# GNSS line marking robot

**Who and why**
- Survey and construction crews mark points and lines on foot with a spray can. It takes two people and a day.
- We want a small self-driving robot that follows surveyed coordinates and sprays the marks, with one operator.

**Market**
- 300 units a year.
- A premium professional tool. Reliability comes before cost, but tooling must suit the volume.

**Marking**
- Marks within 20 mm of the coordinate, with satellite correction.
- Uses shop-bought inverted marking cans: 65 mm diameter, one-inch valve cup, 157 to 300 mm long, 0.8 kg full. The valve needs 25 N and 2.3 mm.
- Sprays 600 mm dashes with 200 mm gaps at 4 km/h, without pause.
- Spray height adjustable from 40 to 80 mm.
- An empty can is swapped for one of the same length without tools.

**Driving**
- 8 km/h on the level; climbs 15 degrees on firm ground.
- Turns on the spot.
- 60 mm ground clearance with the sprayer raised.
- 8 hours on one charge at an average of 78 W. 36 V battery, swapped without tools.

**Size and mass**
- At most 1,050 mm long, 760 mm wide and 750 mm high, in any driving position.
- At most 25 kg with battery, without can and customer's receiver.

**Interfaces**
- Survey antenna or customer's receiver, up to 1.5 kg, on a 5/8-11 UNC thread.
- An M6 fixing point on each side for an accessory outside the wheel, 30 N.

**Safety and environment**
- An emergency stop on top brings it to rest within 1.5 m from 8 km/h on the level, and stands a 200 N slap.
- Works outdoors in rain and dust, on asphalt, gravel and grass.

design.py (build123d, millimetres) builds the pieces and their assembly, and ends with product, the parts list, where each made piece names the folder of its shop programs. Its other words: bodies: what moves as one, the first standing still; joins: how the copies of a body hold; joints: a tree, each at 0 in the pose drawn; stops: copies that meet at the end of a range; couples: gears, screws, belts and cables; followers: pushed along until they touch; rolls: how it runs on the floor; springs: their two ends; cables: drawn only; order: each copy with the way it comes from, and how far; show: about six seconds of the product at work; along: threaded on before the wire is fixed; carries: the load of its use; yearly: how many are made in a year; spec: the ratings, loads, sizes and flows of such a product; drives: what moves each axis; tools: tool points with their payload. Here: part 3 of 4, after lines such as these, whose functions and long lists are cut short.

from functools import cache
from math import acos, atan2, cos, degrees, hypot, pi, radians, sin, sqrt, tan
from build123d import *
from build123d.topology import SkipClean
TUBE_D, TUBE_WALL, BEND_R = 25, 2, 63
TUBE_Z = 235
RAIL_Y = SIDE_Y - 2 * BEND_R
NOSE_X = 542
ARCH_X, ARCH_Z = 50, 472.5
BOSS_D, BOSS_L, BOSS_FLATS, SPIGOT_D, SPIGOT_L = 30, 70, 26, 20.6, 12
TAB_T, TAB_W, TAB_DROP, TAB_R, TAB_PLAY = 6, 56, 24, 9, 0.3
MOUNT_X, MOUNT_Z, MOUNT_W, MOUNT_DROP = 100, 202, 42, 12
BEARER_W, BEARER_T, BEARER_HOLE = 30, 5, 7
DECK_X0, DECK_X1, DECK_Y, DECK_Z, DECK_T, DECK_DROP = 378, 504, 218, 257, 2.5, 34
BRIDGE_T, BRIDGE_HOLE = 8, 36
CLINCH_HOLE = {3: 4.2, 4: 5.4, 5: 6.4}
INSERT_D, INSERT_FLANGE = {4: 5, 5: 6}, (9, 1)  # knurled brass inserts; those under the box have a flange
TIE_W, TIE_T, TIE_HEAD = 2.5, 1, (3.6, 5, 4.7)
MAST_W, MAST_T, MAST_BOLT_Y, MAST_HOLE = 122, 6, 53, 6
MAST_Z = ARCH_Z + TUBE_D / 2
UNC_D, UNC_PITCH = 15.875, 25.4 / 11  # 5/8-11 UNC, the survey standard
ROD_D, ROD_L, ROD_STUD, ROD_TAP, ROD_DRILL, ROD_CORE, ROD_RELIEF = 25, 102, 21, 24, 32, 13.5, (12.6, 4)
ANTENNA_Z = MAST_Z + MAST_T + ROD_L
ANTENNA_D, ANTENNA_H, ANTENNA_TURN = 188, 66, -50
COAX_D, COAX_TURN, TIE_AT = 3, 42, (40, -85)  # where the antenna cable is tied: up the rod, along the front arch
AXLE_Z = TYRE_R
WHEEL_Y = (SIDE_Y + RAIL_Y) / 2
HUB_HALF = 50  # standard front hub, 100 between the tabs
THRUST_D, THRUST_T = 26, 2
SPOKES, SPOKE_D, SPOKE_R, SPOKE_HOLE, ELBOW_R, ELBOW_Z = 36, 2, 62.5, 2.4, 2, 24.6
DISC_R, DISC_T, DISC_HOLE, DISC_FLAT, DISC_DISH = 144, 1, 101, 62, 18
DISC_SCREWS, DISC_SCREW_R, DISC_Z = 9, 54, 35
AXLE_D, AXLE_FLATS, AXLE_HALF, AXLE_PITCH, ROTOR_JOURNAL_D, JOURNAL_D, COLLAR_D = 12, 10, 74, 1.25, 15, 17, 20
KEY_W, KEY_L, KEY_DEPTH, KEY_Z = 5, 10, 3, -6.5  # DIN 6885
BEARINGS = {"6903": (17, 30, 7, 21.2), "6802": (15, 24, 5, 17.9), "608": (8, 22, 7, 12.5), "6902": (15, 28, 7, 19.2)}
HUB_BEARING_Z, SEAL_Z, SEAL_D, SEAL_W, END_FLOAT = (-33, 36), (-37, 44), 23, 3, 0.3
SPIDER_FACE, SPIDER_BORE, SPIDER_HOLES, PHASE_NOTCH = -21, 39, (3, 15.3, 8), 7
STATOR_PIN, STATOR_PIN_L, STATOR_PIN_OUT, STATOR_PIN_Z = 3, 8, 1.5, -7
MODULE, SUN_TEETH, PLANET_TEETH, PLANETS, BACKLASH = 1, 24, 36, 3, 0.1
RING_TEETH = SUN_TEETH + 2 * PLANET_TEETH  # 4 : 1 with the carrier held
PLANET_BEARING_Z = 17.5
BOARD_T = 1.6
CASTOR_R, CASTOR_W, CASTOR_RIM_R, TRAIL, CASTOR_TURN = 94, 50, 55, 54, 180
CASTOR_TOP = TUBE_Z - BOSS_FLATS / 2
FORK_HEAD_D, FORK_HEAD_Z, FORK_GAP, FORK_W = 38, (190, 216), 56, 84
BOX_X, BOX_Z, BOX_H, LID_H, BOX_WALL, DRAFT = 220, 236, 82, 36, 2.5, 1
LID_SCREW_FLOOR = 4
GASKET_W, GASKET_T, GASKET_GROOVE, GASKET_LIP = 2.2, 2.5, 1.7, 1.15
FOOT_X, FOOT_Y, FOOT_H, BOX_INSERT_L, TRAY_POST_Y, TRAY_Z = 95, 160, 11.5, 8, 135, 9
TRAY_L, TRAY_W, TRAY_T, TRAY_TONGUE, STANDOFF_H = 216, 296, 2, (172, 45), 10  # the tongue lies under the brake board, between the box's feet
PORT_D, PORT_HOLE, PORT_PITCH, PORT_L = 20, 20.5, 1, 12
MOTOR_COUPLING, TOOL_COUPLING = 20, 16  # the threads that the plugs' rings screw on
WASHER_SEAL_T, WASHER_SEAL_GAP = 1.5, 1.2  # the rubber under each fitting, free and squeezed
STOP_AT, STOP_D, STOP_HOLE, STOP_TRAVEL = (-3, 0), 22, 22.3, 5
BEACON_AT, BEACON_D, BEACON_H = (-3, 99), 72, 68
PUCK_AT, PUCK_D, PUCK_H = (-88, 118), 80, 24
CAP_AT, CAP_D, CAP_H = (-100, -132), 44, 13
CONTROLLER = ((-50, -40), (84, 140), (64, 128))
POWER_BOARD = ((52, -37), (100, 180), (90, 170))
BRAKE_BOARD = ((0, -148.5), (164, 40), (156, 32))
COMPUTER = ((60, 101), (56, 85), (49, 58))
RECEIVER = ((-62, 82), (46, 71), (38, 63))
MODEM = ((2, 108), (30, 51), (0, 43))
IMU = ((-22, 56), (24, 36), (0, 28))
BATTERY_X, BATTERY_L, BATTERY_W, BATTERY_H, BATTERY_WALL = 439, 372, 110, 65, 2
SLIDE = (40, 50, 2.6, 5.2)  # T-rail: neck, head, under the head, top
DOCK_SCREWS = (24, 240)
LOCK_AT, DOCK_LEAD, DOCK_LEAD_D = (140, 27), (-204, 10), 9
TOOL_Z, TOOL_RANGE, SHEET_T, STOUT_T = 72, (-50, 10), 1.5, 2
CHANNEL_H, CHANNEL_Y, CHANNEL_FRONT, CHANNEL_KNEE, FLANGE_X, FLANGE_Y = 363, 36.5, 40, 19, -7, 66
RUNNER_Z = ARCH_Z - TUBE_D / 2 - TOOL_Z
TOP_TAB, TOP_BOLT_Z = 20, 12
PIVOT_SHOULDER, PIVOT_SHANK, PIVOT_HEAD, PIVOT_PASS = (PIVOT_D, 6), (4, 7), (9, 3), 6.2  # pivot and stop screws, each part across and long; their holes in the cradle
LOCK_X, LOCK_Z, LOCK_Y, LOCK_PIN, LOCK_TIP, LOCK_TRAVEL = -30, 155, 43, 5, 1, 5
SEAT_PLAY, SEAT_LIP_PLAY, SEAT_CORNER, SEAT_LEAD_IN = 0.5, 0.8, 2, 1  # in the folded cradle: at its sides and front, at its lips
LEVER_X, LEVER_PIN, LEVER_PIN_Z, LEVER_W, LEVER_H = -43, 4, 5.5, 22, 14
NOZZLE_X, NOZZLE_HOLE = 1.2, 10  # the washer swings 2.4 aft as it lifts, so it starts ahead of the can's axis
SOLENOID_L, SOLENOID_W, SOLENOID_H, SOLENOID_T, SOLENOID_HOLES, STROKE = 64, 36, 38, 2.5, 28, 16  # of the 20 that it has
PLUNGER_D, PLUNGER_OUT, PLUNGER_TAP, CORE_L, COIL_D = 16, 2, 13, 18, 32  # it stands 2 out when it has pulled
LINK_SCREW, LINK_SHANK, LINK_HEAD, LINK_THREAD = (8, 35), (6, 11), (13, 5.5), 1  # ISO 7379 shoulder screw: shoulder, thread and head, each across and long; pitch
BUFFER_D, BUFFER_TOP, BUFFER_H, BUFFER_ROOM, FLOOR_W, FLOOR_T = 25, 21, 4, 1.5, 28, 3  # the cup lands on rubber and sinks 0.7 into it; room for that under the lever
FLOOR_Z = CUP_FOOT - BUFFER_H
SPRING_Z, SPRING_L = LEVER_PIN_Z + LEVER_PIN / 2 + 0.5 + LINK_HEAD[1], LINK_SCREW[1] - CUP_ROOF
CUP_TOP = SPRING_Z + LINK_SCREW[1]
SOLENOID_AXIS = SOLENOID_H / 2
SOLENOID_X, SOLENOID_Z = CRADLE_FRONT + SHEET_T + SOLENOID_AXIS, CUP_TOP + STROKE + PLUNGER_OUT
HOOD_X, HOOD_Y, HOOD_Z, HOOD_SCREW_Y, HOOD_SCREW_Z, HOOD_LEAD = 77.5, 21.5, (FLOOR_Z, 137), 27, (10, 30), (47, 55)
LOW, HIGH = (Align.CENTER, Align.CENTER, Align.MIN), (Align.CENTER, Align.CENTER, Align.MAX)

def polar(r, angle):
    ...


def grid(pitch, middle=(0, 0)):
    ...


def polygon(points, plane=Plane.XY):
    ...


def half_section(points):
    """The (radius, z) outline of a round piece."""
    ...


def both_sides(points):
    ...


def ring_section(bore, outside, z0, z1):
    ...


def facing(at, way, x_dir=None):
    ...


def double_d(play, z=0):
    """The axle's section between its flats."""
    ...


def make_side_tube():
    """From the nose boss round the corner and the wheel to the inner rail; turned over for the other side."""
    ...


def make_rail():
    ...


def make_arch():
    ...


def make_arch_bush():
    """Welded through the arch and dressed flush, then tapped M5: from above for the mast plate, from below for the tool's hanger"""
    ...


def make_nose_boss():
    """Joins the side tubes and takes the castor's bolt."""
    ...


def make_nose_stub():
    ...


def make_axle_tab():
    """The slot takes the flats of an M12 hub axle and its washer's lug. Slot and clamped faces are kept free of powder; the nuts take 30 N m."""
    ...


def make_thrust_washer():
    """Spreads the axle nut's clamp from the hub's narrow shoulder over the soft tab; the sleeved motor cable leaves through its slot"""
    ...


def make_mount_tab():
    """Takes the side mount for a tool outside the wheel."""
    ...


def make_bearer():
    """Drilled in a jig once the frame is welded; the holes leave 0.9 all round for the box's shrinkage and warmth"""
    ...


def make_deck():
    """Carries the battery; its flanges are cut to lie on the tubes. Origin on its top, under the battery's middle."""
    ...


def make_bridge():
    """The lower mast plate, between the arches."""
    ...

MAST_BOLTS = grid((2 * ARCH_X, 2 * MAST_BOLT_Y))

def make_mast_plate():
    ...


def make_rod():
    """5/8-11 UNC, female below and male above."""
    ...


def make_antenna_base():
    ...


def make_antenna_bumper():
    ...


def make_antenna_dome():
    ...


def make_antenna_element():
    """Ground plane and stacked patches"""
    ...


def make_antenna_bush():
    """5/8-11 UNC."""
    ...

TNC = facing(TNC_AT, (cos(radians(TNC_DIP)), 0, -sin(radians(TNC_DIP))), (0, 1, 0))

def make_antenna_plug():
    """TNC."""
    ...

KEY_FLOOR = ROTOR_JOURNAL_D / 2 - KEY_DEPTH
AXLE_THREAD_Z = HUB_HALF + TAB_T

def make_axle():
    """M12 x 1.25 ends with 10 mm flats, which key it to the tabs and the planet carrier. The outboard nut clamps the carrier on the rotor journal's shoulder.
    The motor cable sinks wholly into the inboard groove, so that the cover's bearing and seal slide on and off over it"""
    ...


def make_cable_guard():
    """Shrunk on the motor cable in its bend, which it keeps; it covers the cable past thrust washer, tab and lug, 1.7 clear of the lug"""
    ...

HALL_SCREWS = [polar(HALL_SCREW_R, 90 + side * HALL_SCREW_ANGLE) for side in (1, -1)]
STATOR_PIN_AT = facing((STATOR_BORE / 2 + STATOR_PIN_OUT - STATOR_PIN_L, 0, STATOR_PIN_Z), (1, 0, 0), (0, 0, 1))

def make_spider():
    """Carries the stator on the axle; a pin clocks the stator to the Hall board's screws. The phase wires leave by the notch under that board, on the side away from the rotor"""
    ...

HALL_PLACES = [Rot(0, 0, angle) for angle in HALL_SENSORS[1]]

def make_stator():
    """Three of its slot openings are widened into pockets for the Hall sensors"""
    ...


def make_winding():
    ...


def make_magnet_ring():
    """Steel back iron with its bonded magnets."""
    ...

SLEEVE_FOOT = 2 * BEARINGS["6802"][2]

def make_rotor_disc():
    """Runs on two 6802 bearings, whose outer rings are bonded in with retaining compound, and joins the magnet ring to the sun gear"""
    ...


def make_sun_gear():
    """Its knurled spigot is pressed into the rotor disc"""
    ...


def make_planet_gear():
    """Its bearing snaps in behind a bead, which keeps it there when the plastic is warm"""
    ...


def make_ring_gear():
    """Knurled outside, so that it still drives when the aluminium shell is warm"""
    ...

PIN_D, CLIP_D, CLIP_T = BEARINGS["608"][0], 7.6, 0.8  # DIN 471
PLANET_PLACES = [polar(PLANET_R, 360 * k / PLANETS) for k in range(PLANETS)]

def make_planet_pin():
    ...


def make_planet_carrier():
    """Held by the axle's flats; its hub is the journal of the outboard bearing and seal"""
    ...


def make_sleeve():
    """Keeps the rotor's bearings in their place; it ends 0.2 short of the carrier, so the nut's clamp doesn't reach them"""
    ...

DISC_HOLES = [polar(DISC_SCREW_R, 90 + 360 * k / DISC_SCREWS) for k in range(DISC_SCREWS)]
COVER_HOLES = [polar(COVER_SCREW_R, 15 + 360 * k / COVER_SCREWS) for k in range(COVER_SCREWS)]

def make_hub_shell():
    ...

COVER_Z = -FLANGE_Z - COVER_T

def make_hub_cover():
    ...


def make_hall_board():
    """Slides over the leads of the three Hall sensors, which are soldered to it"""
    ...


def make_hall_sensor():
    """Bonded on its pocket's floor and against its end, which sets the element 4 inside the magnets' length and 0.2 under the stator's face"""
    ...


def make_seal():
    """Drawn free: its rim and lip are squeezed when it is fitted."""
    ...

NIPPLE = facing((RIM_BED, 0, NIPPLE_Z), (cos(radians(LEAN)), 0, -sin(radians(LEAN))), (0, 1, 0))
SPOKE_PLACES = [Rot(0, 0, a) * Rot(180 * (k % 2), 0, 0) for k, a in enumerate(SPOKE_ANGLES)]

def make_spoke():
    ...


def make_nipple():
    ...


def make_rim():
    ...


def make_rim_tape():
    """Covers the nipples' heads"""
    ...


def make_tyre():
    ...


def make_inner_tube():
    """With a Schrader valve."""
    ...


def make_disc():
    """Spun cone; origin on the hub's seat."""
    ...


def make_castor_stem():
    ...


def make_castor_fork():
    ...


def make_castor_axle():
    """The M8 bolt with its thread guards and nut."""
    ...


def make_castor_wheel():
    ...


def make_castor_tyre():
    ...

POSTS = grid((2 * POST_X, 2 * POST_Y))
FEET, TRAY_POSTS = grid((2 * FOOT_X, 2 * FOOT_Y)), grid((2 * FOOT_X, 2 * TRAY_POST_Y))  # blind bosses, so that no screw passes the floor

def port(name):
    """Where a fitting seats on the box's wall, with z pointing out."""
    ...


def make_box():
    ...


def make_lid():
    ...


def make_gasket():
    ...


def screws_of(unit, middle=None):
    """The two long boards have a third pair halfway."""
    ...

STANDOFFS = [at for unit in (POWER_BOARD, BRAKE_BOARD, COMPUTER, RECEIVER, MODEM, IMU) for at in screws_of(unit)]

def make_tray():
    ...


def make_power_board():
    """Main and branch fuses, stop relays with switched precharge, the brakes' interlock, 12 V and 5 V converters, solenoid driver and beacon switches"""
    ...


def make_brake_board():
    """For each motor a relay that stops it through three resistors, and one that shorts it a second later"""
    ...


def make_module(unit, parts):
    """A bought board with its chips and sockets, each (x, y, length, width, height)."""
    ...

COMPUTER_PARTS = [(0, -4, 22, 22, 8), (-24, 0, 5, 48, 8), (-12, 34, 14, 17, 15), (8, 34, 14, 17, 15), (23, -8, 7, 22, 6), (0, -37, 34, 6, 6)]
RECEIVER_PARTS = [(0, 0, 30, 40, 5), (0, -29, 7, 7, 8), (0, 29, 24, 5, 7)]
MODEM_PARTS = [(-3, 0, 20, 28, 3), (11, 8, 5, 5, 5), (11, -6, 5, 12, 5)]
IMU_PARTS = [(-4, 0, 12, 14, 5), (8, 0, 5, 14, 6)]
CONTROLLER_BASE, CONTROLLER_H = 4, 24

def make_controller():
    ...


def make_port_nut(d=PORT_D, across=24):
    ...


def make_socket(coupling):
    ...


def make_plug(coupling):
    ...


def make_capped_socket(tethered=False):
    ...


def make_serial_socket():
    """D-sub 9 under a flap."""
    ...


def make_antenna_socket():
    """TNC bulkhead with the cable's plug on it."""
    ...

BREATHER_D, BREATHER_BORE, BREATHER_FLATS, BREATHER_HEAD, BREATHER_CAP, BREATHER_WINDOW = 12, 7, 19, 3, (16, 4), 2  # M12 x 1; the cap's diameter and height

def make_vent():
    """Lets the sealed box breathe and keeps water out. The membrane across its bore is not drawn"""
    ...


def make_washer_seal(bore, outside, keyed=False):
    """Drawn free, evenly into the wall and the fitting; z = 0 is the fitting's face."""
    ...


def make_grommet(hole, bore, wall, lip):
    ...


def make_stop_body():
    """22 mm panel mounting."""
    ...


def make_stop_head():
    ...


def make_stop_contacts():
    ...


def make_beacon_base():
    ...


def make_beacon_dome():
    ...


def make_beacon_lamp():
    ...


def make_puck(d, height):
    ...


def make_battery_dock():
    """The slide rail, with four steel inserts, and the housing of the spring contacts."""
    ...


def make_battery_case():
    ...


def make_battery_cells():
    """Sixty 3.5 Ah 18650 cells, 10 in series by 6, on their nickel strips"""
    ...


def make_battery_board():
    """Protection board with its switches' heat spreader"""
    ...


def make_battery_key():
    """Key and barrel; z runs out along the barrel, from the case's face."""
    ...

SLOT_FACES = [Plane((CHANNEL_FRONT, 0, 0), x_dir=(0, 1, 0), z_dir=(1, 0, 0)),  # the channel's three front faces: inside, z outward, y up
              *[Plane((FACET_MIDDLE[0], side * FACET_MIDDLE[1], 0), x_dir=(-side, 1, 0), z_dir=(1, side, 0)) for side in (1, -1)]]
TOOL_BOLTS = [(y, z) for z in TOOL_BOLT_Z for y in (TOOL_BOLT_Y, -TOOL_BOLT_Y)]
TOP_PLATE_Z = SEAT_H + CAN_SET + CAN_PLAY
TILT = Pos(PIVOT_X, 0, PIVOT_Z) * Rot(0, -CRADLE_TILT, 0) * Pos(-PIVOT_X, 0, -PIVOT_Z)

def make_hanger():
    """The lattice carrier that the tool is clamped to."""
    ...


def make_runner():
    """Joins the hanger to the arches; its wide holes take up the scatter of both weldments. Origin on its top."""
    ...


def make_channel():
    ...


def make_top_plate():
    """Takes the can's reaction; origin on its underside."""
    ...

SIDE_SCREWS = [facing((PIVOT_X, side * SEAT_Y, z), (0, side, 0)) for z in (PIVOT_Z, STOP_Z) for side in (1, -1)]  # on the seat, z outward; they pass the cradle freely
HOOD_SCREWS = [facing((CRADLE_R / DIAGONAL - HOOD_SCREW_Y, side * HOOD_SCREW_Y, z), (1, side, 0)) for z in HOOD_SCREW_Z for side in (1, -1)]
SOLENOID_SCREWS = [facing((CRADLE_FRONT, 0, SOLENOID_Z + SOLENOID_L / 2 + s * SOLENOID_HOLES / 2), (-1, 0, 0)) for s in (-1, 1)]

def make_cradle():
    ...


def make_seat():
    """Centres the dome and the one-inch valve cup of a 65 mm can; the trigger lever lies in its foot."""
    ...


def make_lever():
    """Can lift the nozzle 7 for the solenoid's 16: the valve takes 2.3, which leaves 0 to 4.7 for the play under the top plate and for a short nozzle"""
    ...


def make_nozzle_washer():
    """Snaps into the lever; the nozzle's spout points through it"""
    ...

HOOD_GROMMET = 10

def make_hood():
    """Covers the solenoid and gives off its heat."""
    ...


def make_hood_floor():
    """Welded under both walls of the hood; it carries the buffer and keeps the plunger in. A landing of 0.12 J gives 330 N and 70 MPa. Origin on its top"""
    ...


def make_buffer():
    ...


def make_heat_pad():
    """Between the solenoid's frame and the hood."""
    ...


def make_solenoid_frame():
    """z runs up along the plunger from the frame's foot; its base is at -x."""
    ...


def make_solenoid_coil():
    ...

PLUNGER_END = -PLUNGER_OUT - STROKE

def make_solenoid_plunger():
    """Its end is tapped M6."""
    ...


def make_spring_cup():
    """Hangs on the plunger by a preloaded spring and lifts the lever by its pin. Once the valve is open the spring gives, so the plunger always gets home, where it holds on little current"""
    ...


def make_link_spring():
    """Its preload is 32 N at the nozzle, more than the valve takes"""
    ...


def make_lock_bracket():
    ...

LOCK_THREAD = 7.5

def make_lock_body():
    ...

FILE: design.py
def make_lock_knob():
    tip = -LOCK_THREAD - LOCK_TRAVEL
    with BuildPart() as knob:
        revolve(half_section([(0, tip), (LOCK_PIN / 2 - LOCK_TIP, tip), (LOCK_PIN / 2, tip + LOCK_TIP), (LOCK_PIN / 2, 5), (7.5, 5), (8, 19), (13, 21), (13, 27), (10, 29), (0, 30)]), Axis.Z)
        with Locations((0, 0, 24)), PolarLocations(13, 36):  # knurl
            Box(0.9, 0.9, 6, rotation=(0, 0, 45), align=LOW, mode=Mode.SUBTRACT)
    return knob.part


def make_shoulder_screw(shoulder, threaded, head, key):
    """Shoulder, threaded end and head, each (across, long); z = 0 is the shoulder's end."""
    top = shoulder[1] + head[1]
    with BuildPart() as screw:
        revolve(half_section([(0, -threaded[1]), (threaded[0] / 2, -threaded[1]), (threaded[0] / 2, 0), (shoulder[0] / 2, 0), (shoulder[0] / 2, shoulder[1]), (head[0] / 2, shoulder[1]), (head[0] / 2, top), (0, top)]), Axis.Z)
        extrude(hexagon(key, top - 0.8 * key), key, mode=Mode.SUBTRACT)
    return screw.part


# ================================================================ standard parts
CAP = {3: (5.5, 3, 2.5), 4: (7, 4, 3), 5: (8.5, 5, 4)}  # ISO 4762: head, height, key
BUTTON = {3: (5.7, 1.65, 2), 4: (7.6, 2.2, 2.5), 5: (9.5, 2.75, 3), 10: (17.5, 5.5, 6)}  # ISO 7380
WIDE_WASHER = (5.3, 15, 1.2)  # ISO 7093
WASHER = {4: (4.3, 9, 0.8), 5: (5.3, 10, 1), 10: (10.5, 20, 2), 12: (13, 24, 2.5)}  # ISO 7089
CLINCH = {4: (7.9, 2), 5: (8.7, 2)}
EDGE = 0.3  # of a bearing's rings


def hexagon(across, z=0):
    with BuildSketch(Plane.XY.offset(z)) as sketch:
        RegularPolygon(across / 2, 6, major_radius=False)
    return sketch.sketch


def shank(d, length):
    return [(0, -length), (0.38 * d, -length), (d / 2, 0.12 * d - length), (d / 2, 0)]


def make_cap_screw(d, length):
    head, height, key = CAP[d]
    with BuildPart() as screw:
        revolve(half_section([*shank(d, length), (head / 2, 0), (head / 2, 0.9 * height), (head / 2 - 0.1 * height, height), (0, height)]), Axis.Z)
        extrude(hexagon(key, 0.45 * height), height, mode=Mode.SUBTRACT)
    return screw.part


def make_button_screw(d, length):
    head, height, key = BUTTON[d]
    with BuildPart() as screw:
        with BuildSketch(Plane.XZ):
            with BuildLine():
                Polyline((0.4 * d, height), (0, height), *shank(d, length), (head / 2, 0), (head / 2, 0.15 * height))
                RadiusArc((head / 2, 0.15 * height), (0.4 * d, height), -0.7 * head)
            make_face()
        revolve(axis=Axis.Z)
        extrude(hexagon(key, 0.35 * height), height, mode=Mode.SUBTRACT)
    return screw.part


def make_mast_bolt():
    with BuildPart() as bolt:
        revolve(half_section([*shank(UNC_D, 25.4), (0, 0)]), Axis.Z)
        extrude(hexagon(23.8), 9.9)
    return bolt.part


def make_nut(d, across, height, collar=0):
    with BuildPart() as nut:
        extrude(hexagon(across), height)
        edge = 0.1 * height
        revolve(half_section([(0, 0), (across / 2, 0), (0.58 * across, edge), (0.58 * across, height - edge), (across / 2, height), (0, height)]), Axis.Z, mode=Mode.INTERSECT)
        if collar:
            Cylinder(0.45 * across, height + collar, align=LOW)
        Hole(d / 2)
    return nut.part


def make_ring(bore, outside, z0, z1):
    with BuildPart() as ring:
        revolve(ring_section(bore, outside, z0, z1), Axis.Z)
    return ring.part


def make_washer(d):
    return make_ring(*WASHER[d][:2], 0, WASHER[d][2])


def make_box_insert():
    """Its flange spans the bearer's wide hole, so that the screw doesn't draw it out of the box"""
    with BuildPart() as insert:
        revolve(ring_section(5, INSERT_D[5], 0, BOX_INSERT_L), Axis.Z)
        revolve(ring_section(5, INSERT_FLANGE[0], 0, INSERT_FLANGE[1]), Axis.Z)
    return insert.part


def make_axle_washer():
    """Keyed to the axle's flats; its lug stands in the tab's slot and takes the motor's reaction"""
    _, outside, t = WASHER[12]
    with BuildPart() as washer:
        Cylinder(outside / 2, t, align=LOW)
        with Locations((0, -outside / 2)):
            Box(AXLE_FLATS, t, 2 * t, align=(Align.CENTER, Align.MIN, Align.CENTER))
        extrude(double_d(0.2), t, mode=Mode.SUBTRACT)
    return washer.part


def make_clinch_nut(d):
    body, height = CLINCH[d]
    with BuildPart() as nut:
        revolve(half_section([(d / 2, -0.9), (CLINCH_HOLE[d] / 2, -0.9), (CLINCH_HOLE[d] / 2, 0), (body / 2, 0), (body / 2, height), (d / 2, height)]), Axis.Z)
    return nut.part


def make_inner_ring(size):
    bore, _, width, shoulder = BEARINGS[size]
    with BuildPart() as ring:
        revolve(half_section([(bore / 2 + EDGE, 0), (shoulder / 2, 0), (shoulder / 2, width), (bore / 2 + EDGE, width), (bore / 2, width - EDGE), (bore / 2, EDGE)]), Axis.Z)
    return ring.part


def make_outer_ring(size):
    _, outside, width, shoulder = BEARINGS[size]
    with BuildPart() as ring:
        revolve(half_section([(outside / 2 - EDGE, 0), (shoulder / 2 + 0.05, 0), (shoulder / 2 + 0.05, width), (outside / 2 - EDGE, width), (outside / 2, width - EDGE), (outside / 2, EDGE)]), Axis.Z)
    return ring.part


def make_key():
    with BuildPart() as key:
        with BuildSketch():
            SlotOverall(KEY_L, KEY_W)
        extrude(amount=KEY_W)
    return key.part


def make_circlip():
    with BuildPart() as clip:
        with BuildSketch():
            with Locations((0, 0.3)):
                Circle(5)
            with Locations((0, -5)):
                RectangleRounded(6.6, 3.8, 1)
            Circle(CLIP_D / 2, mode=Mode.SUBTRACT)
            Rectangle(1.8, 8, align=(Align.CENTER, Align.MAX), mode=Mode.SUBTRACT)
        extrude(amount=CLIP_T)
    return clip.part


def make_spring_pin(d, length):
    """Drawn as it is closed by its hole."""
    with BuildPart() as pin:
        Cylinder(d / 2, length, align=LOW)
        chamfer(pin.edges().filter_by(GeomType.CIRCLE), 0.25)
        Cylinder(d / 2 - 0.5, length, align=LOW, mode=Mode.SUBTRACT)
        Box(d, 0.5, length, align=(Align.MIN, Align.CENTER, Align.MIN), mode=Mode.SUBTRACT)
    return pin.part


def make_flange_nut():
    """M4, with teeth under its flange."""
    with BuildPart() as nut:
        extrude(hexagon(7), 4.6)
        revolve(half_section([(0, 0), (5, 0), (5, 0.8), (3.4, 1.5), (0, 1.5)]), Axis.Z)
        Hole(2)
    return nut.part


def bundle_outline(d, beside, grow):
    with BuildSketch() as sketch:
        Circle(d / 2 + grow)
        if beside:
            away, angle = (d + beside) / 2, degrees(acos((d - beside) / (d + beside)))
            x, y = polar(beside / 2 + grow, angle)
            add(polygon(both_sides([polar(d / 2 + grow, angle), (away + x, y)])))
            with Locations((away, 0)):
                Circle(beside / 2 + grow)
    return sketch.sketch


def make_cable_tie(d, beside=0):
    """Round a cable, or round a tube with a cable beside it at +x; its head is at +y."""
    with BuildPart() as tie:
        extrude(bundle_outline(d, beside, TIE_T), TIE_W / 2, both=True)
        with Locations(Pos(0, d / 2 + TIE_HEAD[0] / 2, 0) * Rot(0, 0, 90)):
            Box(*TIE_HEAD)
        extrude(bundle_outline(d, beside, 0), TIE_W, both=True, mode=Mode.SUBTRACT)
    return tie.part


# ================================================================ places
WHEELS = [facing((0, side * WHEEL_Y, AXLE_Z), (0, side, 0), (-side, 0, 0)) for side in (1, -1)]  # left, right

FLIPS = [Pos(0, 0, TUBE_Z) * Rot(angle, 0, 0) for angle in (0, 180)]
OVER = Rot(180, 0, 0)
SWIVEL = Pos(NOSE_X, 0, 0) * Rot(0, 0, CASTOR_TURN)
CASTOR_AXLE = SWIVEL * facing((-TRAIL, 0, CASTOR_R), (0, 1, 0), (1, 0, 0))
BOX = Pos(BOX_X, 0, BOX_Z)
LID = BOX * Pos(0, 0, BOX_H)
ROOF = LID * Pos(0, 0, LID_H)
TRAY = BOX * Pos(0, 0, TRAY_Z)
BOARDS = TRAY * Pos(0, 0, STANDOFF_H)
BATTERY = Pos(BATTERY_X, 0, DECK_Z)
BATTERY_LOCK = BATTERY * facing((BATTERY_W / 2, *LOCK_AT), (1, 0, 0), (0, 1, 0))
ANTENNA = Pos(0, 0, ANTENNA_Z) * Rot(0, 0, ANTENNA_TURN)
TOOL = Pos(0, 0, TOOL_Z)
CRADLE = TOOL * TILT
LINK = CRADLE * Pos(SOLENOID_X, 0, 0)
SOLENOID = LINK * Pos(0, 0, SOLENOID_Z)
LOCK = TOOL * facing((LOCK_X, -LOCK_Y - STOUT_T, LOCK_Z), (0, -1, 0), (0, 0, 1))
TOP_BOLTS = [TOOL * Pos(0, 0, TOP_PLATE_Z + TOP_BOLT_Z) * face.location for face in SLOT_FACES]
HEIGHT_BOLTS = [TOOL * facing((FLANGE_X, y, z), (-1, 0, 0)) for y, z in TOOL_BOLTS]
HOOD_PORT = CRADLE * facing((HOOD_LEAD[0], HOOD_Y + SHEET_T, HOOD_LEAD[1]), (0, 1, 0), (-1, 0, 0))
PLUGGED = ("left motor", "right motor", "tool")
SEALED = Pos(0, 0, WASHER_SEAL_GAP)  # from the wall to a fitting's face
BEHIND = Pos(0, 0, -WASHER_SEAL_GAP - BOX_WALL) * OVER  # from a fitting's face to its nut's
SOCKETS = {name: BOX * port(name) * SEALED for name in (*PLUGGED, "receiver", "usb", "serial", "antenna", "vent")}
STOP_BUTTON, BEACON_SEAT, PUCK, CAP_SEAT = (ROOF * Pos(*at) * SEALED for at in (STOP_AT, BEACON_AT, PUCK_AT, CAP_AT))
NUTTED = [*list(SOCKETS.values())[:6], BEACON_SEAT, PUCK, CAP_SEAT]
TIES = [Pos(0, 0, MAST_Z + MAST_T + TIE_AT[0]) * Rot(0, 0, COAX_TURN), facing((ARCH_X, TIE_AT[1], ARCH_Z), (0, -1, 0), (1, 0, 0)) * OVER]
INSIDE_GROMMET = 2 + TIE_HEAD[2] / 2  # from the wall to a tie that keeps a lead from being pulled out


def on_wheels(piece, places=(Pos(),)):
    return [wheel * place * piece for wheel in WHEELS for place in places]


def at_each(piece, places, then=Pos()):
    return [place * then * piece for place in places]


def along_z(*heights):
    return [Pos(0, 0, z) for z in heights]


def spots(points, z=0, frame=Pos()):
    return [frame * Pos(x, y, z) for x, y in points]


if __name__ == "__main__":
    axle_ends = [Pos(0, 0, HUB_HALF), Rot(0, 180, 0) * Pos(0, 0, HUB_HALF)]
    planet_bearings = spots(PLANET_PLACES, PLANET_BEARING_Z)
    swivel_bearings = [SWIVEL * Pos(0, 0, z) for z in (FORK_HEAD_Z[0] + 3, FORK_HEAD_Z[1] - 7)]
    castor_bearings = [CASTOR_AXLE * Pos(0, 0, z) for z in (-CASTOR_W / 2, CASTOR_W / 2 - 7)]
    m3_screw, m4_washer, m5_washer = make_button_screw(3, 6), make_washer(4), make_washer(5)
    m5_clinch, m4_screw, m4_insert = make_clinch_nut(5), make_button_screw(4, 8), make_ring(4, INSERT_D[4], -6, 0)
    wide_washer, side_screw = make_ring(*WIDE_WASHER[:2], 0, WIDE_WASHER[2]), make_shoulder_screw(PIVOT_SHOULDER, PIVOT_SHANK, PIVOT_HEAD, 2.5)
    assembly = Compound(children=[
        *at_each(make_side_tube(), FLIPS),  # Side tube
        *at_each(make_rail(), FLIPS, Pos(-ARCH_X, RAIL_Y, 0)),  # Rail
        *at_each(make_arch(), spots([(-ARCH_X, 0), (ARCH_X, 0)], TUBE_Z)),  # Arch
        *at_each(make_arch_bush(), spots(MAST_BOLTS, MAST_Z), Rot(0, 90, 0)),  # Arch bush
        Pos(NOSE_X, 0, TUBE_Z) * Rot(90, 0, 0) * make_nose_boss(),  # Nose boss-1
        Pos(DECK_X1, 0, TUBE_Z) * make_nose_stub(),  # Nose stub-1
        *on_wheels(make_axle_tab(), axle_ends),  # Axle tab
        *at_each(make_mount_tab(), [Pos(MOUNT_X, 0, MOUNT_Z - AXLE_Z) * wheel for wheel in WHEELS], Pos(0, 0, HUB_HALF)),  # Mount tab
        *at_each(make_bearer(), spots([(-FOOT_X, 0), (FOOT_X, 0)], -BEARER_T, BOX)),  # Bearer
        BATTERY * make_deck(),  # Deck-1
        Pos(0, 0, ARCH_Z - BRIDGE_T / 2) * make_bridge(),  # Bridge-1

        Pos(0, 0, MAST_Z) * make_mast_plate(),  # Mast plate-1
        *at_each(make_button_screw(5, 16), spots(MAST_BOLTS, MAST_Z + MAST_T)),  # Mast screw
        Pos(0, 0, MAST_Z) * OVER * make_mast_bolt(),  # Rod bolt-1
        Pos(0, 0, MAST_Z + MAST_T) * make_rod(),  # Rod-1
        ANTENNA * make_antenna_base(),  # Antenna base-1
        ANTENNA * make_antenna_bumper(),  # Antenna bumper-1
        ANTENNA * make_antenna_dome(),  # Antenna dome-1
        ANTENNA * make_antenna_element(),  # Antenna element-1
        ANTENNA * make_antenna_bush(),  # Antenna bush-1
        ANTENNA * TNC * make_antenna_plug(),  # Antenna plug-1
        *at_each(make_cable_tie(TUBE_D, COAX_D + 0.2), TIES),  # Antenna cable tie

        *on_wheels(make_axle()),  # Axle
        *on_wheels(make_key(), [facing((0, -KEY_FLOOR, KEY_Z), (0, -1, 0), (0, 0, 1))]),  # Key
        *on_wheels(make_spider()),  # Spider
        *on_wheels(make_spring_pin(STATOR_PIN, STATOR_PIN_L), [STATOR_PIN_AT]),  # Stator pin
        *on_wheels(make_stator()),  # Stator
        *on_wheels(make_winding()),  # Winding
        *on_wheels(make_hall_sensor(), HALL_PLACES),  # Hall sensor
        *on_wheels(make_hall_board(), along_z(SPIDER_FACE - BOARD_T)),  # Hall board
        *on_wheels(m3_screw, [place * OVER for place in spots(HALL_SCREWS, SPIDER_FACE - BOARD_T)]),  # Hall screw
        *on_wheels(make_magnet_ring()),  # Magnet ring
        *on_wheels(make_rotor_disc()),  # Rotor disc
        *on_wheels(make_inner_ring("6802"), along_z(0, SLEEVE_FOOT / 2)),  # Rotor bearing inner
        *on_wheels(make_outer_ring("6802"), along_z(0, SLEEVE_FOOT / 2)),  # Rotor bearing outer
        *on_wheels(make_sun_gear()),  # Sun gear
        *on_wheels(make_sleeve()),  # Sleeve
        *on_wheels(make_planet_carrier()),  # Planet carrier
        *on_wheels(make_planet_pin(), spots(PLANET_PLACES)),  # Planet pin
        *on_wheels(make_planet_gear(), [place * Rot(0, 0, 180 / PLANET_TEETH) for place in spots(PLANET_PLACES)]),  # Planet gear
        *on_wheels(make_inner_ring("608"), planet_bearings),  # Planet bearing inner
        *on_wheels(make_outer_ring("608"), planet_bearings),  # Planet bearing outer
        *on_wheels(make_circlip(), spots(PLANET_PLACES, PLANET_BEARING_Z - CLIP_T)),  # Circlip
        *on_wheels(make_ring_gear(), [Rot(0, 0, 180 / RING_TEETH)]),  # Ring gear
        *on_wheels(make_hub_shell()),  # Hub shell
        *on_wheels(make_hub_cover()),  # Hub cover
        *on_wheels(make_button_screw(3, 8), [place * OVER for place in spots(COVER_HOLES, COVER_Z)]),  # Cover screw
        *on_wheels(make_inner_ring("6903"), along_z(*HUB_BEARING_Z)),  # Hub bearing inner
        *on_wheels(make_outer_ring("6903"), along_z(*HUB_BEARING_Z)),  # Hub bearing outer
        *on_wheels(make_seal(), [Pos(0, 0, SEAL_Z[0] + SEAL_W) * OVER, Pos(0, 0, SEAL_Z[1])]),  # Seal
        *on_wheels(make_spoke(), SPOKE_PLACES),  # Spoke
        *on_wheels(make_nipple(), [place * NIPPLE for place in SPOKE_PLACES]),  # Nipple
        *on_wheels(make_rim()),  # Rim
        *on_wheels(make_rim_tape()),  # Rim tape
        *on_wheels(make_inner_tube()),  # Inner tube
        *on_wheels(make_tyre()),  # Tyre
        *on_wheels(make_disc(), along_z(DISC_Z)),  # Wheel disc
        *on_wheels(m3_screw, spots(DISC_HOLES, DISC_Z + DISC_T)),  # Disc screw
        *on_wheels(make_cable_guard()),  # Cable guard
        *on_wheels(make_thrust_washer(), [end * Pos(0, 0, -THRUST_T) for end in axle_ends]),  # Thrust washer
        *on_wheels(make_axle_washer(), [end * Pos(0, 0, TAB_T) for end in axle_ends]),  # Axle washer
        *on_wheels(make_nut(12, 18, 10.8), [end * Pos(0, 0, TAB_T + WASHER[12][2]) for end in axle_ends]),  # Axle nut

        SWIVEL * make_castor_stem(),  # Castor stem-1
        SWIVEL * make_castor_fork(),  # Castor fork-1
        *at_each(make_inner_ring("6902"), swivel_bearings),  # Swivel race inner
        *at_each(make_outer_ring("6902"), swivel_bearings),  # Swivel race outer
        CASTOR_AXLE * make_castor_axle(),  # Castor axle-1
        *at_each(make_inner_ring("608"), castor_bearings),  # Castor bearing inner
        *at_each(make_outer_ring("608"), castor_bearings),  # Castor bearing outer
        CASTOR_AXLE * make_castor_wheel(),  # Castor wheel-1
        CASTOR_AXLE * make_castor_tyre(),  # Castor tyre-1
        Pos(NOSE_X, 0, TUBE_Z + BOSS_FLATS / 2) * make_washer(10),  # Castor washer-1
        Pos(NOSE_X, 0, TUBE_Z + BOSS_FLATS / 2 + WASHER[10][2]) * make_button_screw(10, 40),  # Castor bolt-1

        BOX * make_box(),  # Box-1
        *at_each(make_ring(4, INSERT_D[4], -8, 0), spots(POSTS, 0, LID)),  # Lid insert
        *at_each(m4_insert, spots(TRAY_POSTS, 0, TRAY)),  # Tray insert
        *at_each(make_box_insert(), spots(FEET, 0, BOX)),  # Box insert
        *at_each(wide_washer, spots(FEET, -BEARER_T, BOX), OVER),  # Box washer
        *at_each(make_cap_screw(5, 14), spots(FEET, -BEARER_T - WIDE_WASHER[2], BOX), OVER),  # Box screw
        LID * Pos(0, 0, GASKET_GROOVE - GASKET_T) * make_gasket(),  # Gasket-1
        LID * make_lid(),  # Lid-1
        *at_each(make_cap_screw(4, 10), spots(POSTS, LID_SCREW_FLOOR, LID)),  # Lid screw
        TRAY * make_tray(),  # Tray-1
        *at_each(m4_screw, spots(TRAY_POSTS, TRAY_T, TRAY)),  # Tray screw
        *at_each(make_ring(3, CLINCH_HOLE[3], 0, STANDOFF_H), spots(STANDOFFS, 0, TRAY)),  # Standoff
        *at_each(m3_screw, spots(STANDOFFS, BOARD_T, BOARDS)),  # Board screw
        BOARDS * Pos(*POWER_BOARD[0]) * make_power_board(),  # Power board-1
        BOARDS * Pos(*BRAKE_BOARD[0]) * make_brake_board(),  # Brake board-1
        BOARDS * Pos(*COMPUTER[0]) * make_module(COMPUTER, COMPUTER_PARTS),  # Computer-1
        BOARDS * Pos(*RECEIVER[0]) * make_module(RECEIVER, RECEIVER_PARTS),  # Receiver-1
        BOARDS * Pos(*MODEM[0]) * make_module(MODEM, MODEM_PARTS),  # Modem-1
        BOARDS * Pos(*IMU[0]) * make_module(IMU, IMU_PARTS),  # Inertial sensor-1
        TRAY * Pos(*CONTROLLER[0], TRAY_T) * make_controller(),  # Motor controller-1
        *at_each(make_clinch_nut(4), spots(screws_of(CONTROLLER), 0, TRAY), OVER),  # Controller nut
        *at_each(make_button_screw(4, 10), spots(screws_of(CONTROLLER), TRAY_T + CONTROLLER_BASE, TRAY)),  # Controller screw
        *at_each(make_socket(MOTOR_COUPLING), NUTTED[:2]),  # Socket
        *at_each(make_plug(MOTOR_COUPLING), NUTTED[:2]),  # Plug
        SOCKETS["tool"] * make_socket(TOOL_COUPLING),  # Tool socket-1
        SOCKETS["tool"] * make_plug(TOOL_COUPLING),  # Tool plug-1
        SOCKETS["receiver"] * make_capped_socket(),  # Receiver socket-1
        SOCKETS["usb"] * make_capped_socket(tethered=True),  # USB socket-1
        SOCKETS["serial"] * make_serial_socket(),  # Serial socket-1
        *at_each(make_washer_seal(PORT_D, 26, keyed=True), NUTTED[:6]),  # Panel seal
        *at_each(make_port_nut(), NUTTED, BEHIND),  # Panel nut
        SOCKETS["antenna"] * make_antenna_socket(),  # Antenna socket-1
        SOCKETS["antenna"] * make_washer_seal(12, 19),  # Antenna seal-1
        SOCKETS["antenna"] * BEHIND * make_port_nut(12, 16),  # Antenna nut-1
        SOCKETS["vent"] * make_vent(),  # Vent-1
        SOCKETS["vent"] * make_washer_seal(BREATHER_D, BREATHER_FLATS),  # Vent seal-1
        SOCKETS["vent"] * BEHIND * make_port_nut(BREATHER_D, 16),  # Vent nut-1
        BOX * port("battery") * make_grommet(20, 9, BOX_WALL, 3.5),  # Battery grommet-1
        BOX * port("battery") * Pos(0, 0, -BOX_WALL - INSIDE_GROMMET) * make_cable_tie(9),  # Battery lead tie-1
        STOP_BUTTON * make_stop_body(),  # Stop button body-1
        STOP_BUTTON * make_stop_head(),  # Stop button head-1
        STOP_BUTTON * make_washer_seal(STOP_D, 30, keyed=True),  # Stop button seal-1
        STOP_BUTTON * BEHIND * make_port_nut(STOP_D, 27),  # Stop button nut-1
        STOP_BUTTON * make_stop_contacts(),  # Stop button contacts-1
        BEACON_SEAT * make_beacon_base(),  # Beacon base-1
        BEACON_SEAT * make_beacon_lamp(),  # Beacon lamp-1
        BEACON_SEAT * make_beacon_dome(),  # Beacon dome-1
        BEACON_SEAT * make_washer_seal(PORT_D, BEACON_D),  # Beacon gasket-1
        PUCK * make_washer_seal(PORT_D, PUCK_D),  # Puck gasket-1
        CAP_SEAT * make_washer_seal(PORT_D, CAP_D),  # Cap gasket-1
        PUCK * make_puck(PUCK_D, PUCK_H),  # Modem antenna-1
        CAP_SEAT * make_puck(CAP_D, CAP_H),  # Bluetooth antenna-1

        BATTERY * make_battery_dock(),  # Battery dock-1
        *at_each(m4_washer, spots(grid(DOCK_SCREWS), -DECK_T, BATTERY), OVER),  # Dock washer
        *at_each(m4_screw, spots(grid(DOCK_SCREWS), -DECK_T - WASHER[4][2], BATTERY), OVER),  # Dock screw
        BATTERY * make_battery_case(),  # Battery case-1
        BATTERY * make_battery_cells(),  # Battery cells-1
        BATTERY * make_battery_board(),  # Battery board-1
        BATTERY_LOCK * make_battery_key(),  # Battery key-1

        TOOL * make_hanger(),  # Hanger-1
        *at_each(make_runner(), spots([(0, MAST_BOLT_Y), (0, -MAST_BOLT_Y)], RUNNER_Z, TOOL)),  # Runner
        *at_each(wide_washer, spots(MAST_BOLTS, RUNNER_Z - STOUT_T, TOOL), OVER),  # Runner washer
        *at_each(make_cap_screw(5, 12), spots(MAST_BOLTS, RUNNER_Z - STOUT_T - WIDE_WASHER[2], TOOL), OVER),  # Runner screw
        *at_each(m5_clinch, HEIGHT_BOLTS, Pos(0, 0, -STOUT_T) * OVER),  # Hanger nut
        *at_each(m5_washer, HEIGHT_BOLTS, Pos(0, 0, SHEET_T)),  # Height washer
        *at_each(make_button_screw(5, 8), HEIGHT_BOLTS, Pos(0, 0, SHEET_T + WASHER[5][2])),  # Height bolt
        TOOL * make_channel(),  # Channel-1
        TOOL * Pos(0, 0, TOP_PLATE_Z) * make_top_plate(),  # Top plate-1
        *at_each(m4_washer, TOP_BOLTS, Pos(0, 0, -SHEET_T) * OVER),  # Top plate washer
        *at_each(make_cap_screw(4, 10), TOP_BOLTS, Pos(0, 0, -SHEET_T - WASHER[4][2]) * OVER),  # Top plate bolt
        *at_each(make_flange_nut(), TOP_BOLTS, Pos(0, 0, SHEET_T)),  # Top plate nut
        TOOL * Pos(0, 0, LOCK_Z) * make_lock_bracket(),  # Lock bracket-1
        LOCK * make_lock_body(),  # Lock body-1
        LOCK * make_lock_knob(),  # Lock knob-1
        LOCK * Pos(0, 0, -STOUT_T) * OVER * make_nut(10, 16, 5),  # Lock nut-1
        CRADLE * make_cradle(),  # Cradle-1
        CRADLE * make_seat(),  # Seat-1
        *at_each(m4_insert, [CRADLE * place for place in SIDE_SCREWS + HOOD_SCREWS]),  # Seat insert
        *at_each(side_screw, [CRADLE * place for place in SIDE_SCREWS[:2]]),  # Pivot screw
        *at_each(m5_washer, [CRADLE * place for place in SIDE_SCREWS[:2]], Pos(0, 0, SEAT_PLAY + SHEET_T + 0.25)),  # Pivot washer
        *at_each(side_screw, [CRADLE * place for place in SIDE_SCREWS[2:]]),  # Stop screw
        CRADLE * make_lever(),  # Trigger lever-1
        CRADLE * facing((LEVER_X, -15, LEVER_PIN_Z), (0, 1, 0), (0, 0, -1)) * make_spring_pin(LEVER_PIN, 30),  # Lever pin-1
        CRADLE * Pos(NOZZLE_X, 0, LEVER_H) * make_nozzle_washer(),  # Nozzle washer-1
        SOLENOID * make_solenoid_frame(),  # Solenoid frame-1
        SOLENOID * make_solenoid_coil(),  # Solenoid coil-1
        SOLENOID * make_solenoid_plunger(),  # Solenoid plunger-1
        LINK * make_spring_cup(),  # Spring cup-1
        LINK * Pos(0, 0, SPRING_Z) * make_link_spring(),  # Link spring-1
        LINK * Pos(0, 0, CUP_TOP) * OVER * make_shoulder_screw(LINK_SCREW, LINK_SHANK, LINK_HEAD, 4),  # Link screw-1
        CRADLE * facing((SOLENOID_X, -12, LEVER_PIN_Z), (0, 1, 0), (0, 0, -1)) * make_spring_pin(LEVER_PIN, 24),  # Plunger pin-1
        *at_each(make_button_screw(4, 4), [CRADLE * place for place in SOLENOID_SCREWS]),  # Solenoid screw
        SOLENOID * Pos(SOLENOID_H - SOLENOID_AXIS, 0, SOLENOID_L / 2) * make_heat_pad(),  # Heat pad-1
        CRADLE * make_hood(),  # Hood-1
        LINK * Pos(0, 0, FLOOR_Z) * make_hood_floor(),  # Hood floor-1
        LINK * Pos(0, 0, FLOOR_Z) * OVER * make_buffer(),  # Buffer-1
        *at_each(m4_screw, [CRADLE * place for place in HOOD_SCREWS], Pos(0, 0, 2 * SHEET_T)),  # Hood screw
        HOOD_PORT * make_grommet(HOOD_GROMMET, 5, SHEET_T, 2),  # Hood grommet-1
        HOOD_PORT * Pos(0, 0, -SHEET_T - INSIDE_GROMMET) * make_cable_tie(5),  # Solenoid lead tie-1
    ])


# ================================================================ product
def copies(name, last, first=1):
    return [f"{name}-{k}" for k in range(first, last + 1)]


def of_wheel(side, **counts):
    """The copies in the left (0) or right (1) wheel."""
    return [copy for name, n in counts.items() for copy in copies(name.replace("_", " "), (side + 1) * n, side * n + 1)]


def made(folder, material, finish, **more):
    return {"folder": folder, "material": material, "finish": finish, **more}


def bought(name, finish, material=None, grams=None, **more):
    return {"bought": name, "finish": finish, **({"material": material} if material else {}), **({"grams": grams} if grams else {}), **more}


def thread(male, d, pitch, start, end):
    return {"male": male, "d": d, "pitch": pitch, "from": list(start), "to": list(end)}


def axial(male, d, pitch, z0, z1, x=0, y=0):
    return thread(male, d, pitch, (x, y, z0), (x, y, z1))


def put(names, direction, travel):
    return {"put": [names] if isinstance(names, str) else names, "from": direction, "travel": travel}


def point(place, *local):
    return [round(v, 3) for v in (place * Pos(*local)).position]


def way(place, *local):
    return [round(a - b, 6) for a, b in zip((place * Pos(*local)).position, place.position)]


YELLOW, BLACK, STEEL, ANODISED = "#e6b414 paint", "#161616 plastic", "stainless steel", "#141414 anodise"
TUBE_ALLOY, PLATE_ALLOY, SHEET_ALLOY, STAINLESS = "aluminium 6063-T6", "aluminium 6061-T6", "aluminium 5052-H32", "stainless steel 304"
MOTOR = "frameless brushless outrunner 90 x 18 with laminated stator and sensor pockets, 36 V 250 W, 2.5 N m, 6.5 N m peak at 20 A"
CASTOR = "swivel castor with pneumatic tyre 200 x 50, sealed ball bearings, M10 bolt hole"
PACK = "rack battery 36 V 21 Ah lithium-ion with protection board and thermistor, key switch and slide dock"
AERIAL = "GNSS survey antenna, L1/L2/L5, 5/8-11 mount, TNC"
STOP = "emergency stop button 22 mm, 38 mm head, twist release, 2 NC, 10 A"
BEACON = "LED beacon 12 V 2 W, red, amber and green, clear dome, IP65"
SOLENOID_UNIT = "box-frame pull solenoid 7.2 ohm, 80 W in pulses, 8 W continuous, frame 64 x 36 x 38, stroke 20, M6 plunger, thermal cut-out 80 C, without spring"  # the can's valve and the plunger's weight send it back
PLUNGER = "index plunger M10x1, short thread, pin 5, travel 5, sprung"
PORT_THREAD = [axial(True, PORT_D, PORT_PITCH, 0, -PORT_L)]

pieces = {
    "Side tube": made("side_tube", TUBE_ALLOY, YELLOW),
    "Rail": made("rail", TUBE_ALLOY, YELLOW),
    "Arch": made("arch", TUBE_ALLOY, YELLOW),
    "Arch bush": made("arch_bush", PLATE_ALLOY, YELLOW),
    "Nose boss": made("nose_boss", PLATE_ALLOY, YELLOW),
    "Nose stub": made("nose_stub", TUBE_ALLOY, YELLOW),
    "Axle tab": made("axle_tab", PLATE_ALLOY, YELLOW),
    "Mount tab": made("mount_tab", PLATE_ALLOY, YELLOW),
    "Bearer": made("bearer", PLATE_ALLOY, YELLOW),
    "Deck": made("deck", SHEET_ALLOY, YELLOW),
    "Bridge": made("bridge", PLATE_ALLOY, YELLOW),
    "Mast plate": made("mast_plate", PLATE_ALLOY, YELLOW),
    "Rod": made("rod", PLATE_ALLOY, ANODISED, threads=[axial(False, UNC_D, UNC_PITCH, 0, ROD_TAP), axial(True, UNC_D, UNC_PITCH, ROD_L + ROD_RELIEF[1], ROD_L + ROD_STUD)]),
    "Axle": made("axle", "steel C45", "zinc steel", threads=[axial(True, AXLE_D, AXLE_PITCH, s * AXLE_THREAD_Z, s * AXLE_HALF) for s in (1, -1)]),
    "Spider": made("spider", "aluminium 7075-T6", "aluminium"),

    "Hall board": made("hall_board", "FR4", "green"),
    "Rotor disc": made("rotor_disc", PLATE_ALLOY, "aluminium"),
    "Sun gear": made("sun_gear", "alloy steel 42CrMo4", "steel"),
    "Sleeve": made("sleeve", "steel C45", "steel"),
    "Planet carrier": made("planet_carrier", "steel C45", "zinc steel"),
    "Planet pin": made("planet_pin", "steel C45", "steel"),
    "Planet gear": made("planet_gear", "acetal (POM)", "#eee8d5 plastic"),
    "Ring gear": made("ring_gear", "steel C45", "steel"),
    "Hub shell": made("hub_shell", PLATE_ALLOY, ANODISED),
    "Hub cover": made("hub_cover", PLATE_ALLOY, ANODISED),
    "Thrust washer": made("thrust_washer", STAINLESS, STEEL),
    "Wheel disc": made("wheel_disc", SHEET_ALLOY, YELLOW),
    "Box": made("box", "ASA", "#e6b414 plastic"),
    "Lid": made("lid", "ASA", "#e6b414 plastic"),
    "Gasket": made("gasket", "foam", "black foam"),
    "Tray": made("tray", SHEET_ALLOY, "aluminium"),
    "Power board": made("power_board", "FR4", "green"),
    "Hanger": made("hanger", STAINLESS, STEEL),
    "Runner": made("runner", STAINLESS, STEEL),
    "Channel": made("channel", STAINLESS, STEEL),
    "Top plate": made("top_plate", STAINLESS, STEEL),
    "Lock bracket": made("lock_bracket", STAINLESS, STEEL),
    "Cradle": made("cradle", STAINLESS, STEEL),
    "Hood": made("hood", STAINLESS, STEEL),
    "Trigger lever": made("trigger_lever", STAINLESS, STEEL),
    "Seat": made("seat", "acetal (POM)", "#2c2c2e plastic"),
    "Nozzle washer": made("nozzle_washer", "acetal (POM)", BLACK),
    "Spring cup": made("spring_cup", "brass C360", "brass"),
    "Link spring": made("link_spring", STAINLESS, STEEL),
    "Hood floor": made("hood_floor", STAINLESS, STEEL),
    "Brake board": made("brake_board", "FR4", "green"),

    "Antenna base": bought(AERIAL, "#e2dcc4 plastic", "ASA", 130),
    "Antenna bumper": bought(AERIAL, "black rubber", "rubber EPDM", 25),
    "Antenna dome": bought(AERIAL, "#dcdcdc plastic", "ASA", 65),
    "Antenna element": bought(AERIAL, "green", "FR4", 180),
    "Antenna bush": bought(AERIAL, STEEL, STAINLESS, 50, threads=[axial(False, UNC_D, UNC_PITCH, 0, ROD_STUD + 2)]),
    "Antenna plug": bought(AERIAL, "nickel", "brass C360", 20),
    **{name: bought("cable tie 2.5 x 160, nylon, 80 N", BLACK, "PA6", flexible=True) for name in ("Antenna cable tie", "Battery lead tie", "Solenoid lead tie")},
    "Rod bolt": bought("hexagon bolt 5/8-11 UNC x 1, A2", STEEL, STAINLESS, threads=[axial(True, UNC_D, UNC_PITCH, 0, -25.4)]),
    "Stator": bought(MOTOR, "grey steel", "electrical steel M270-35A", 380),
    "Winding": bought(MOTOR, "copper", "copper", 210),
    "Magnet ring": bought(MOTOR, "nickel", "mild steel S235", 280),
    "Hall sensor": bought("Hall latch A1221LUA, 5 V, flat TO-92", BLACK, grams=0.1),
    "Stator pin": bought("slotted spring pin ISO 8752 3 x 8", "blackened steel", "spring steel"),
    "Key": bought("parallel key DIN6885 A 5 x 5 x 10, steel C45", "bright steel", "steel C45", 1.75),
    "Axle washer": bought("anti-rotation washer for M12 hub axles with 10 mm flats, 24 x 2.5, hardened", "zinc steel", "steel C45"),
    "Cable guard": bought("adhesive-lined heat-shrink sleeve 12/4, 1 mm wall, 28 long", BLACK, "LDPE", flexible=True),
    "Circlip": bought("shaft circlip DIN 471 8 x 0.8, groove 7.6 x 0.9", "blackened steel", "spring steel", 0.24, flexible=True),
    "Seal": bought("rotary shaft seal G 17 x 23 x 3, NBR", "black rubber", "rubber NBR", 1),
    **{f"{name} bearing {ring}": {"bought": f"BEARING {size}"} for name, size in (("Hub", 6903), ("Rotor", 6802), ("Planet", 608)) for ring in ("inner", "outer")},
    "Spoke": bought("spoke 2.0 x 87, J-bend, stainless", STEEL, STAINLESS, flexible=True, threads=[thread(True, SPOKE_D, 0.454, point(NIPPLE, 0, 0, 0), point(NIPPLE, 0, 0, -9))]),
    "Nipple": bought("spoke nipple 2.0 x 12, nickel-plated brass", "nickel", "brass C360", threads=[axial(False, SPOKE_D, 0.454, 2, -8)]),
    "Rim": bought("bicycle rim 305 x 26, 36 holes, aluminium", "polished aluminium", TUBE_ALLOY, 380),
    "Rim tape": bought("self-adhesive rim tape 305 x 15", "black rubber", "rubber NR"),
    "Inner tube": bought("inner tube 16 x 2.125, Schrader valve, 2.4 bar", "black rubber", "rubber NR", 130),
    "Tyre": bought("knobbly bicycle tyre 16 x 2.125 (57-305)", "#242220 rubber", "rubber NR", 560),
    "Castor stem": bought(CASTOR, "blackened steel", "steel C45", 50, threads=[axial(False, 10, 1.5, CASTOR_TOP, CASTOR_TOP - 18)]),
    "Castor fork": bought(CASTOR, "#101010 paint", "aluminium A380", 340),
    "Castor axle": bought(CASTOR, "zinc steel", "bolt steel 23MnB4", 45),
    "Castor wheel": bought(CASTOR, BLACK, "PA6-GF30", 200),
    "Castor tyre": bought(CASTOR, "#202020 rubber", "rubber NR", 430),
    **{f"{name} {ring}": bought(CASTOR, "steel", "bearing steel 100Cr6") for name in ("Swivel race", "Castor bearing") for ring in ("inner", "outer")},
    "Motor controller": bought("two-channel brushless motor controller 10 to 60 V, 2 x 20 A with adjustable limit, Hall and enable inputs, CAN", ANODISED, PLATE_ALLOY, 380),
    "Computer": bought("single-board Linux computer 5 V 5 W with Bluetooth, CAN, two RS232 ports and 3.3 V I/O with three analogue inputs", "green", "FR4", 55),
    "Receiver": bought("RTK GNSS receiver board 5 V 1.5 W", "green", "FR4", 30),
    "Modem": bought("LTE modem module 5 V 2 W with SIM holder", "blue", "FR4", 15),
    "Inertial sensor": bought("inertial sensor module 5 V 0.3 W, 6 axes", "red", "FR4", 8),
    "Socket": bought("circular panel socket M20, 9 pins, 3 x 25 A and 6 x 5 A, keyed, IP68", BLACK, "PA6", 14, threads=[*PORT_THREAD, axial(True, MOTOR_COUPLING, 2, 3, PORT_L)]),
    "Plug": bought("circular cable plug, 9 pins, 3 x 25 A and 6 x 5 A, keyed, screw ring, IP68", "#14284a plastic", "PA6", 20, threads=[axial(False, MOTOR_COUPLING, 2, 4, PORT_L)]),
    "Tool socket": bought("circular panel socket M20 with M16 coupling, 2 pins, 10 A, keyed, IP68", BLACK, "PA6", 10, threads=[*PORT_THREAD, axial(True, TOOL_COUPLING, 1.5, 3, PORT_L)]),
    "Tool plug": bought("circular cable plug, 2 pins, 10 A, keyed, M16 screw ring, IP68", "#14284a plastic", "PA6", 13, threads=[axial(False, TOOL_COUPLING, 1.5, 4, PORT_L)]),
    "Receiver socket": bought("circular panel socket M20, 5 pins, 12 V and RS232, with cap, IP68", "#55585c plastic", "PA6", 18, threads=PORT_THREAD),
    "USB socket": bought("USB panel socket M20 with cap, IP67", BLACK, "PA6", 18, threads=PORT_THREAD),
    "Serial socket": bought("D-sub 9 panel socket M20 with flap, IP67", "#55585c plastic", "PA6", 16, threads=PORT_THREAD),
    "Panel nut": bought("panel nut M20 x 1, nylon", BLACK, "PA6", threads=[axial(False, PORT_D, PORT_PITCH, 0, 4)]),
    "Antenna socket": bought("TNC bulkhead socket with its plug, IP67", "nickel", "brass C360", 25, threads=[axial(True, 12, 1, 0, -PORT_L)]),
    **{name: bought(f"flat sealing washer {size} x 1.5, EPDM", "black rubber", "rubber EPDM") for name, size in (("Panel seal", "with key notch 20 x 26"), ("Antenna seal", "12 x 19"), ("Vent seal", "12 x 19"), ("Stop button seal", "with key notch 22 x 30"))},
    **{name: bought(f"base gasket {PORT_D} x {d} x 1.5, EPDM", "black rubber", "rubber EPDM") for name, d in (("Beacon gasket", BEACON_D), ("Puck gasket", PUCK_D), ("Cap gasket", CAP_D))},
    **{name: bought("panel nut M12 x 1, brass", "nickel", "brass C360", threads=[axial(False, 12, 1, 0, 4)]) for name in ("Antenna nut", "Vent nut")},
    "Vent": bought("pressure-equalising vent plug M12 x 1, PTFE membrane, 450 ml/min at 70 mbar, IP68", BLACK, "PA6", threads=[axial(True, BREATHER_D, PORT_PITCH, 0, -PORT_L)]),
    "Battery grommet": bought("sealing rubber grommet for a 20 mm hole, cable 9, 2.5 mm panel", "#8a8a8a rubber", "rubber EPDM"),
    "Hood grommet": bought("rubber grommet for a 10 mm hole, cable 5, 1.5 mm panel", "black rubber", "rubber EPDM"),
    "Stop button body": bought(STOP, "#f2d200 plastic", "PA6", 14, threads=[axial(True, STOP_D, 1.5, 0, -13)]),
    "Stop button head": bought(STOP, "#d8201c plastic", "PA6", 14),
    "Stop button nut": bought(STOP, "grey plastic", "PA6", 3, threads=[axial(False, STOP_D, 1.5, 0, 4)]),
    "Stop button contacts": bought(STOP, "grey plastic", "PA6", 28),
    "Beacon base": bought(BEACON, "#6a6c70 plastic", "PC", 45, threads=PORT_THREAD),
    "Beacon lamp": bought(BEACON, "white plastic", "FR4", 15),
    "Beacon dome": bought(BEACON, "clear", "PC", 25),
    "Modem antenna": bought("LTE puck antenna, M20 stud, IP67", BLACK, "ASA", 90, threads=PORT_THREAD),
    "Bluetooth antenna": bought("2.4 GHz puck antenna, M20 stud, IP67", BLACK, "ASA", 30, threads=PORT_THREAD),
    "Battery dock": bought(PACK, BLACK, "PA6-GF30", 320, threads=[axial(False, 4, 0.7, 0, SLIDE[3], x, y) for x, y in grid(DOCK_SCREWS)]),
    "Battery case": bought(PACK, "#18181a paint", TUBE_ALLOY, 900),
    "Battery cells": bought(PACK, "#3f9a5c plastic", "steel DC01", 3000),
    "Battery board": bought(PACK, "green", "FR4", 70),
    "Battery key": bought(PACK, "dark grey metal", "zinc", 35),
    "Solenoid frame": bought(SOLENOID_UNIT, "zinc steel", "mild steel S235", 160, threads=[thread(False, 4, 0.7, (-SOLENOID_AXIS, 0, z), (SOLENOID_T - SOLENOID_AXIS, 0, z)) for z in ((SOLENOID_L - SOLENOID_HOLES) / 2, (SOLENOID_L + SOLENOID_HOLES) / 2)]),
    "Solenoid coil": bought(SOLENOID_UNIT, "black tape", "copper", 185),
    "Solenoid plunger": bought(SOLENOID_UNIT, "nickel", "mild steel S235", 73, threads=[axial(False, LINK_SHANK[0], LINK_THREAD, PLUNGER_END, PLUNGER_END + PLUNGER_TAP)]),
    "Heat pad": bought("thermal gap pad 60 x 32 x 2.5, soft silicone, 3 W/m K, one side adhesive", "grey rubber", "silicone", 14),
    "Buffer": {"bought": f"FOOT {BUFFER_D}x{BUFFER_H}"},
    "Link screw": bought("shoulder screw ISO 7379 8 x 35, M6, A2", STEEL, STAINLESS, threads=[axial(True, LINK_SHANK[0], LINK_THREAD, 0, -LINK_SHANK[1])]),
    **{name: bought("wide washer ISO 7093 5.3 x 15 x 1.2, A2", STEEL, STAINLESS) for name in ("Runner washer", "Box washer")},
    "Box insert": bought("flanged heat-set insert M5 x 8, flange 9 x 1, knurled brass", "brass", "brass C360", threads=[axial(False, 5, 0.8, 0, BOX_INSERT_L)]),
    "Lock body": bought(PLUNGER, STEEL, STAINLESS, 8, threads=[axial(True, 10, 1, 0, -LOCK_THREAD)]),
    "Lock knob": bought(PLUNGER, BLACK, "PA6", 12),
    **{name: bought("shoulder screw 5 x 6, M4, A2", STEEL, STAINLESS, threads=[axial(True, PIVOT_SHANK[0], 0.7, 0, -PIVOT_SHANK[1])]) for name in ("Pivot screw", "Stop screw")},
    "Top plate nut": bought("serrated flange nut M4, A2", STEEL, STAINLESS, threads=[axial(False, 4, 0.7, 0, 4.6)]),
    **{name: bought(f"slotted spring pin ISO 13337 4 x {length}, light duty, stainless", STEEL, "stainless spring steel 301") for name, length in (("Lever pin", 30), ("Plunger pin", 24))},
    **{name: {"bought": size, "finish": STEEL, "material": STAINLESS} for name, size in {  # screws in metal and the axle nuts take mild threadlocker, screws in inserts a nylon patch; neither is drawn
        "Mast screw": "ISO7380 M5x16", "Runner screw": "ISO4762 M5x12", "Hall screw": "ISO7380 M3x6", "Cover screw": "ISO7380 M3x8", "Disc screw": "ISO7380 M3x6", "Axle nut": "ISO4032 M12x1.25",
        "Castor washer": "ISO7089 M10", "Castor bolt": "ISO7380 M10x40", "Lid screw": "ISO4762 M4x10", "Box screw": "ISO4762 M5x14", "Tray screw": "ISO7380 M4x8", "Standoff": "STANDOFF M3x10",
        "Board screw": "ISO7380 M3x6", "Controller nut": "CLINCH M4", "Controller screw": "ISO7380 M4x10", "Dock washer": "ISO7089 M4", "Dock screw": "ISO7380 M4x8",
        "Height washer": "ISO7089 M5", "Height bolt": "ISO7380 M5x8", "Top plate washer": "ISO7089 M4", "Top plate bolt": "ISO4762 M4x10", "Lock nut": "ISO4035 M10x1",
        "Solenoid screw": "ISO7380 M4x4", "Hood screw": "ISO7380 M4x8"}.items()},
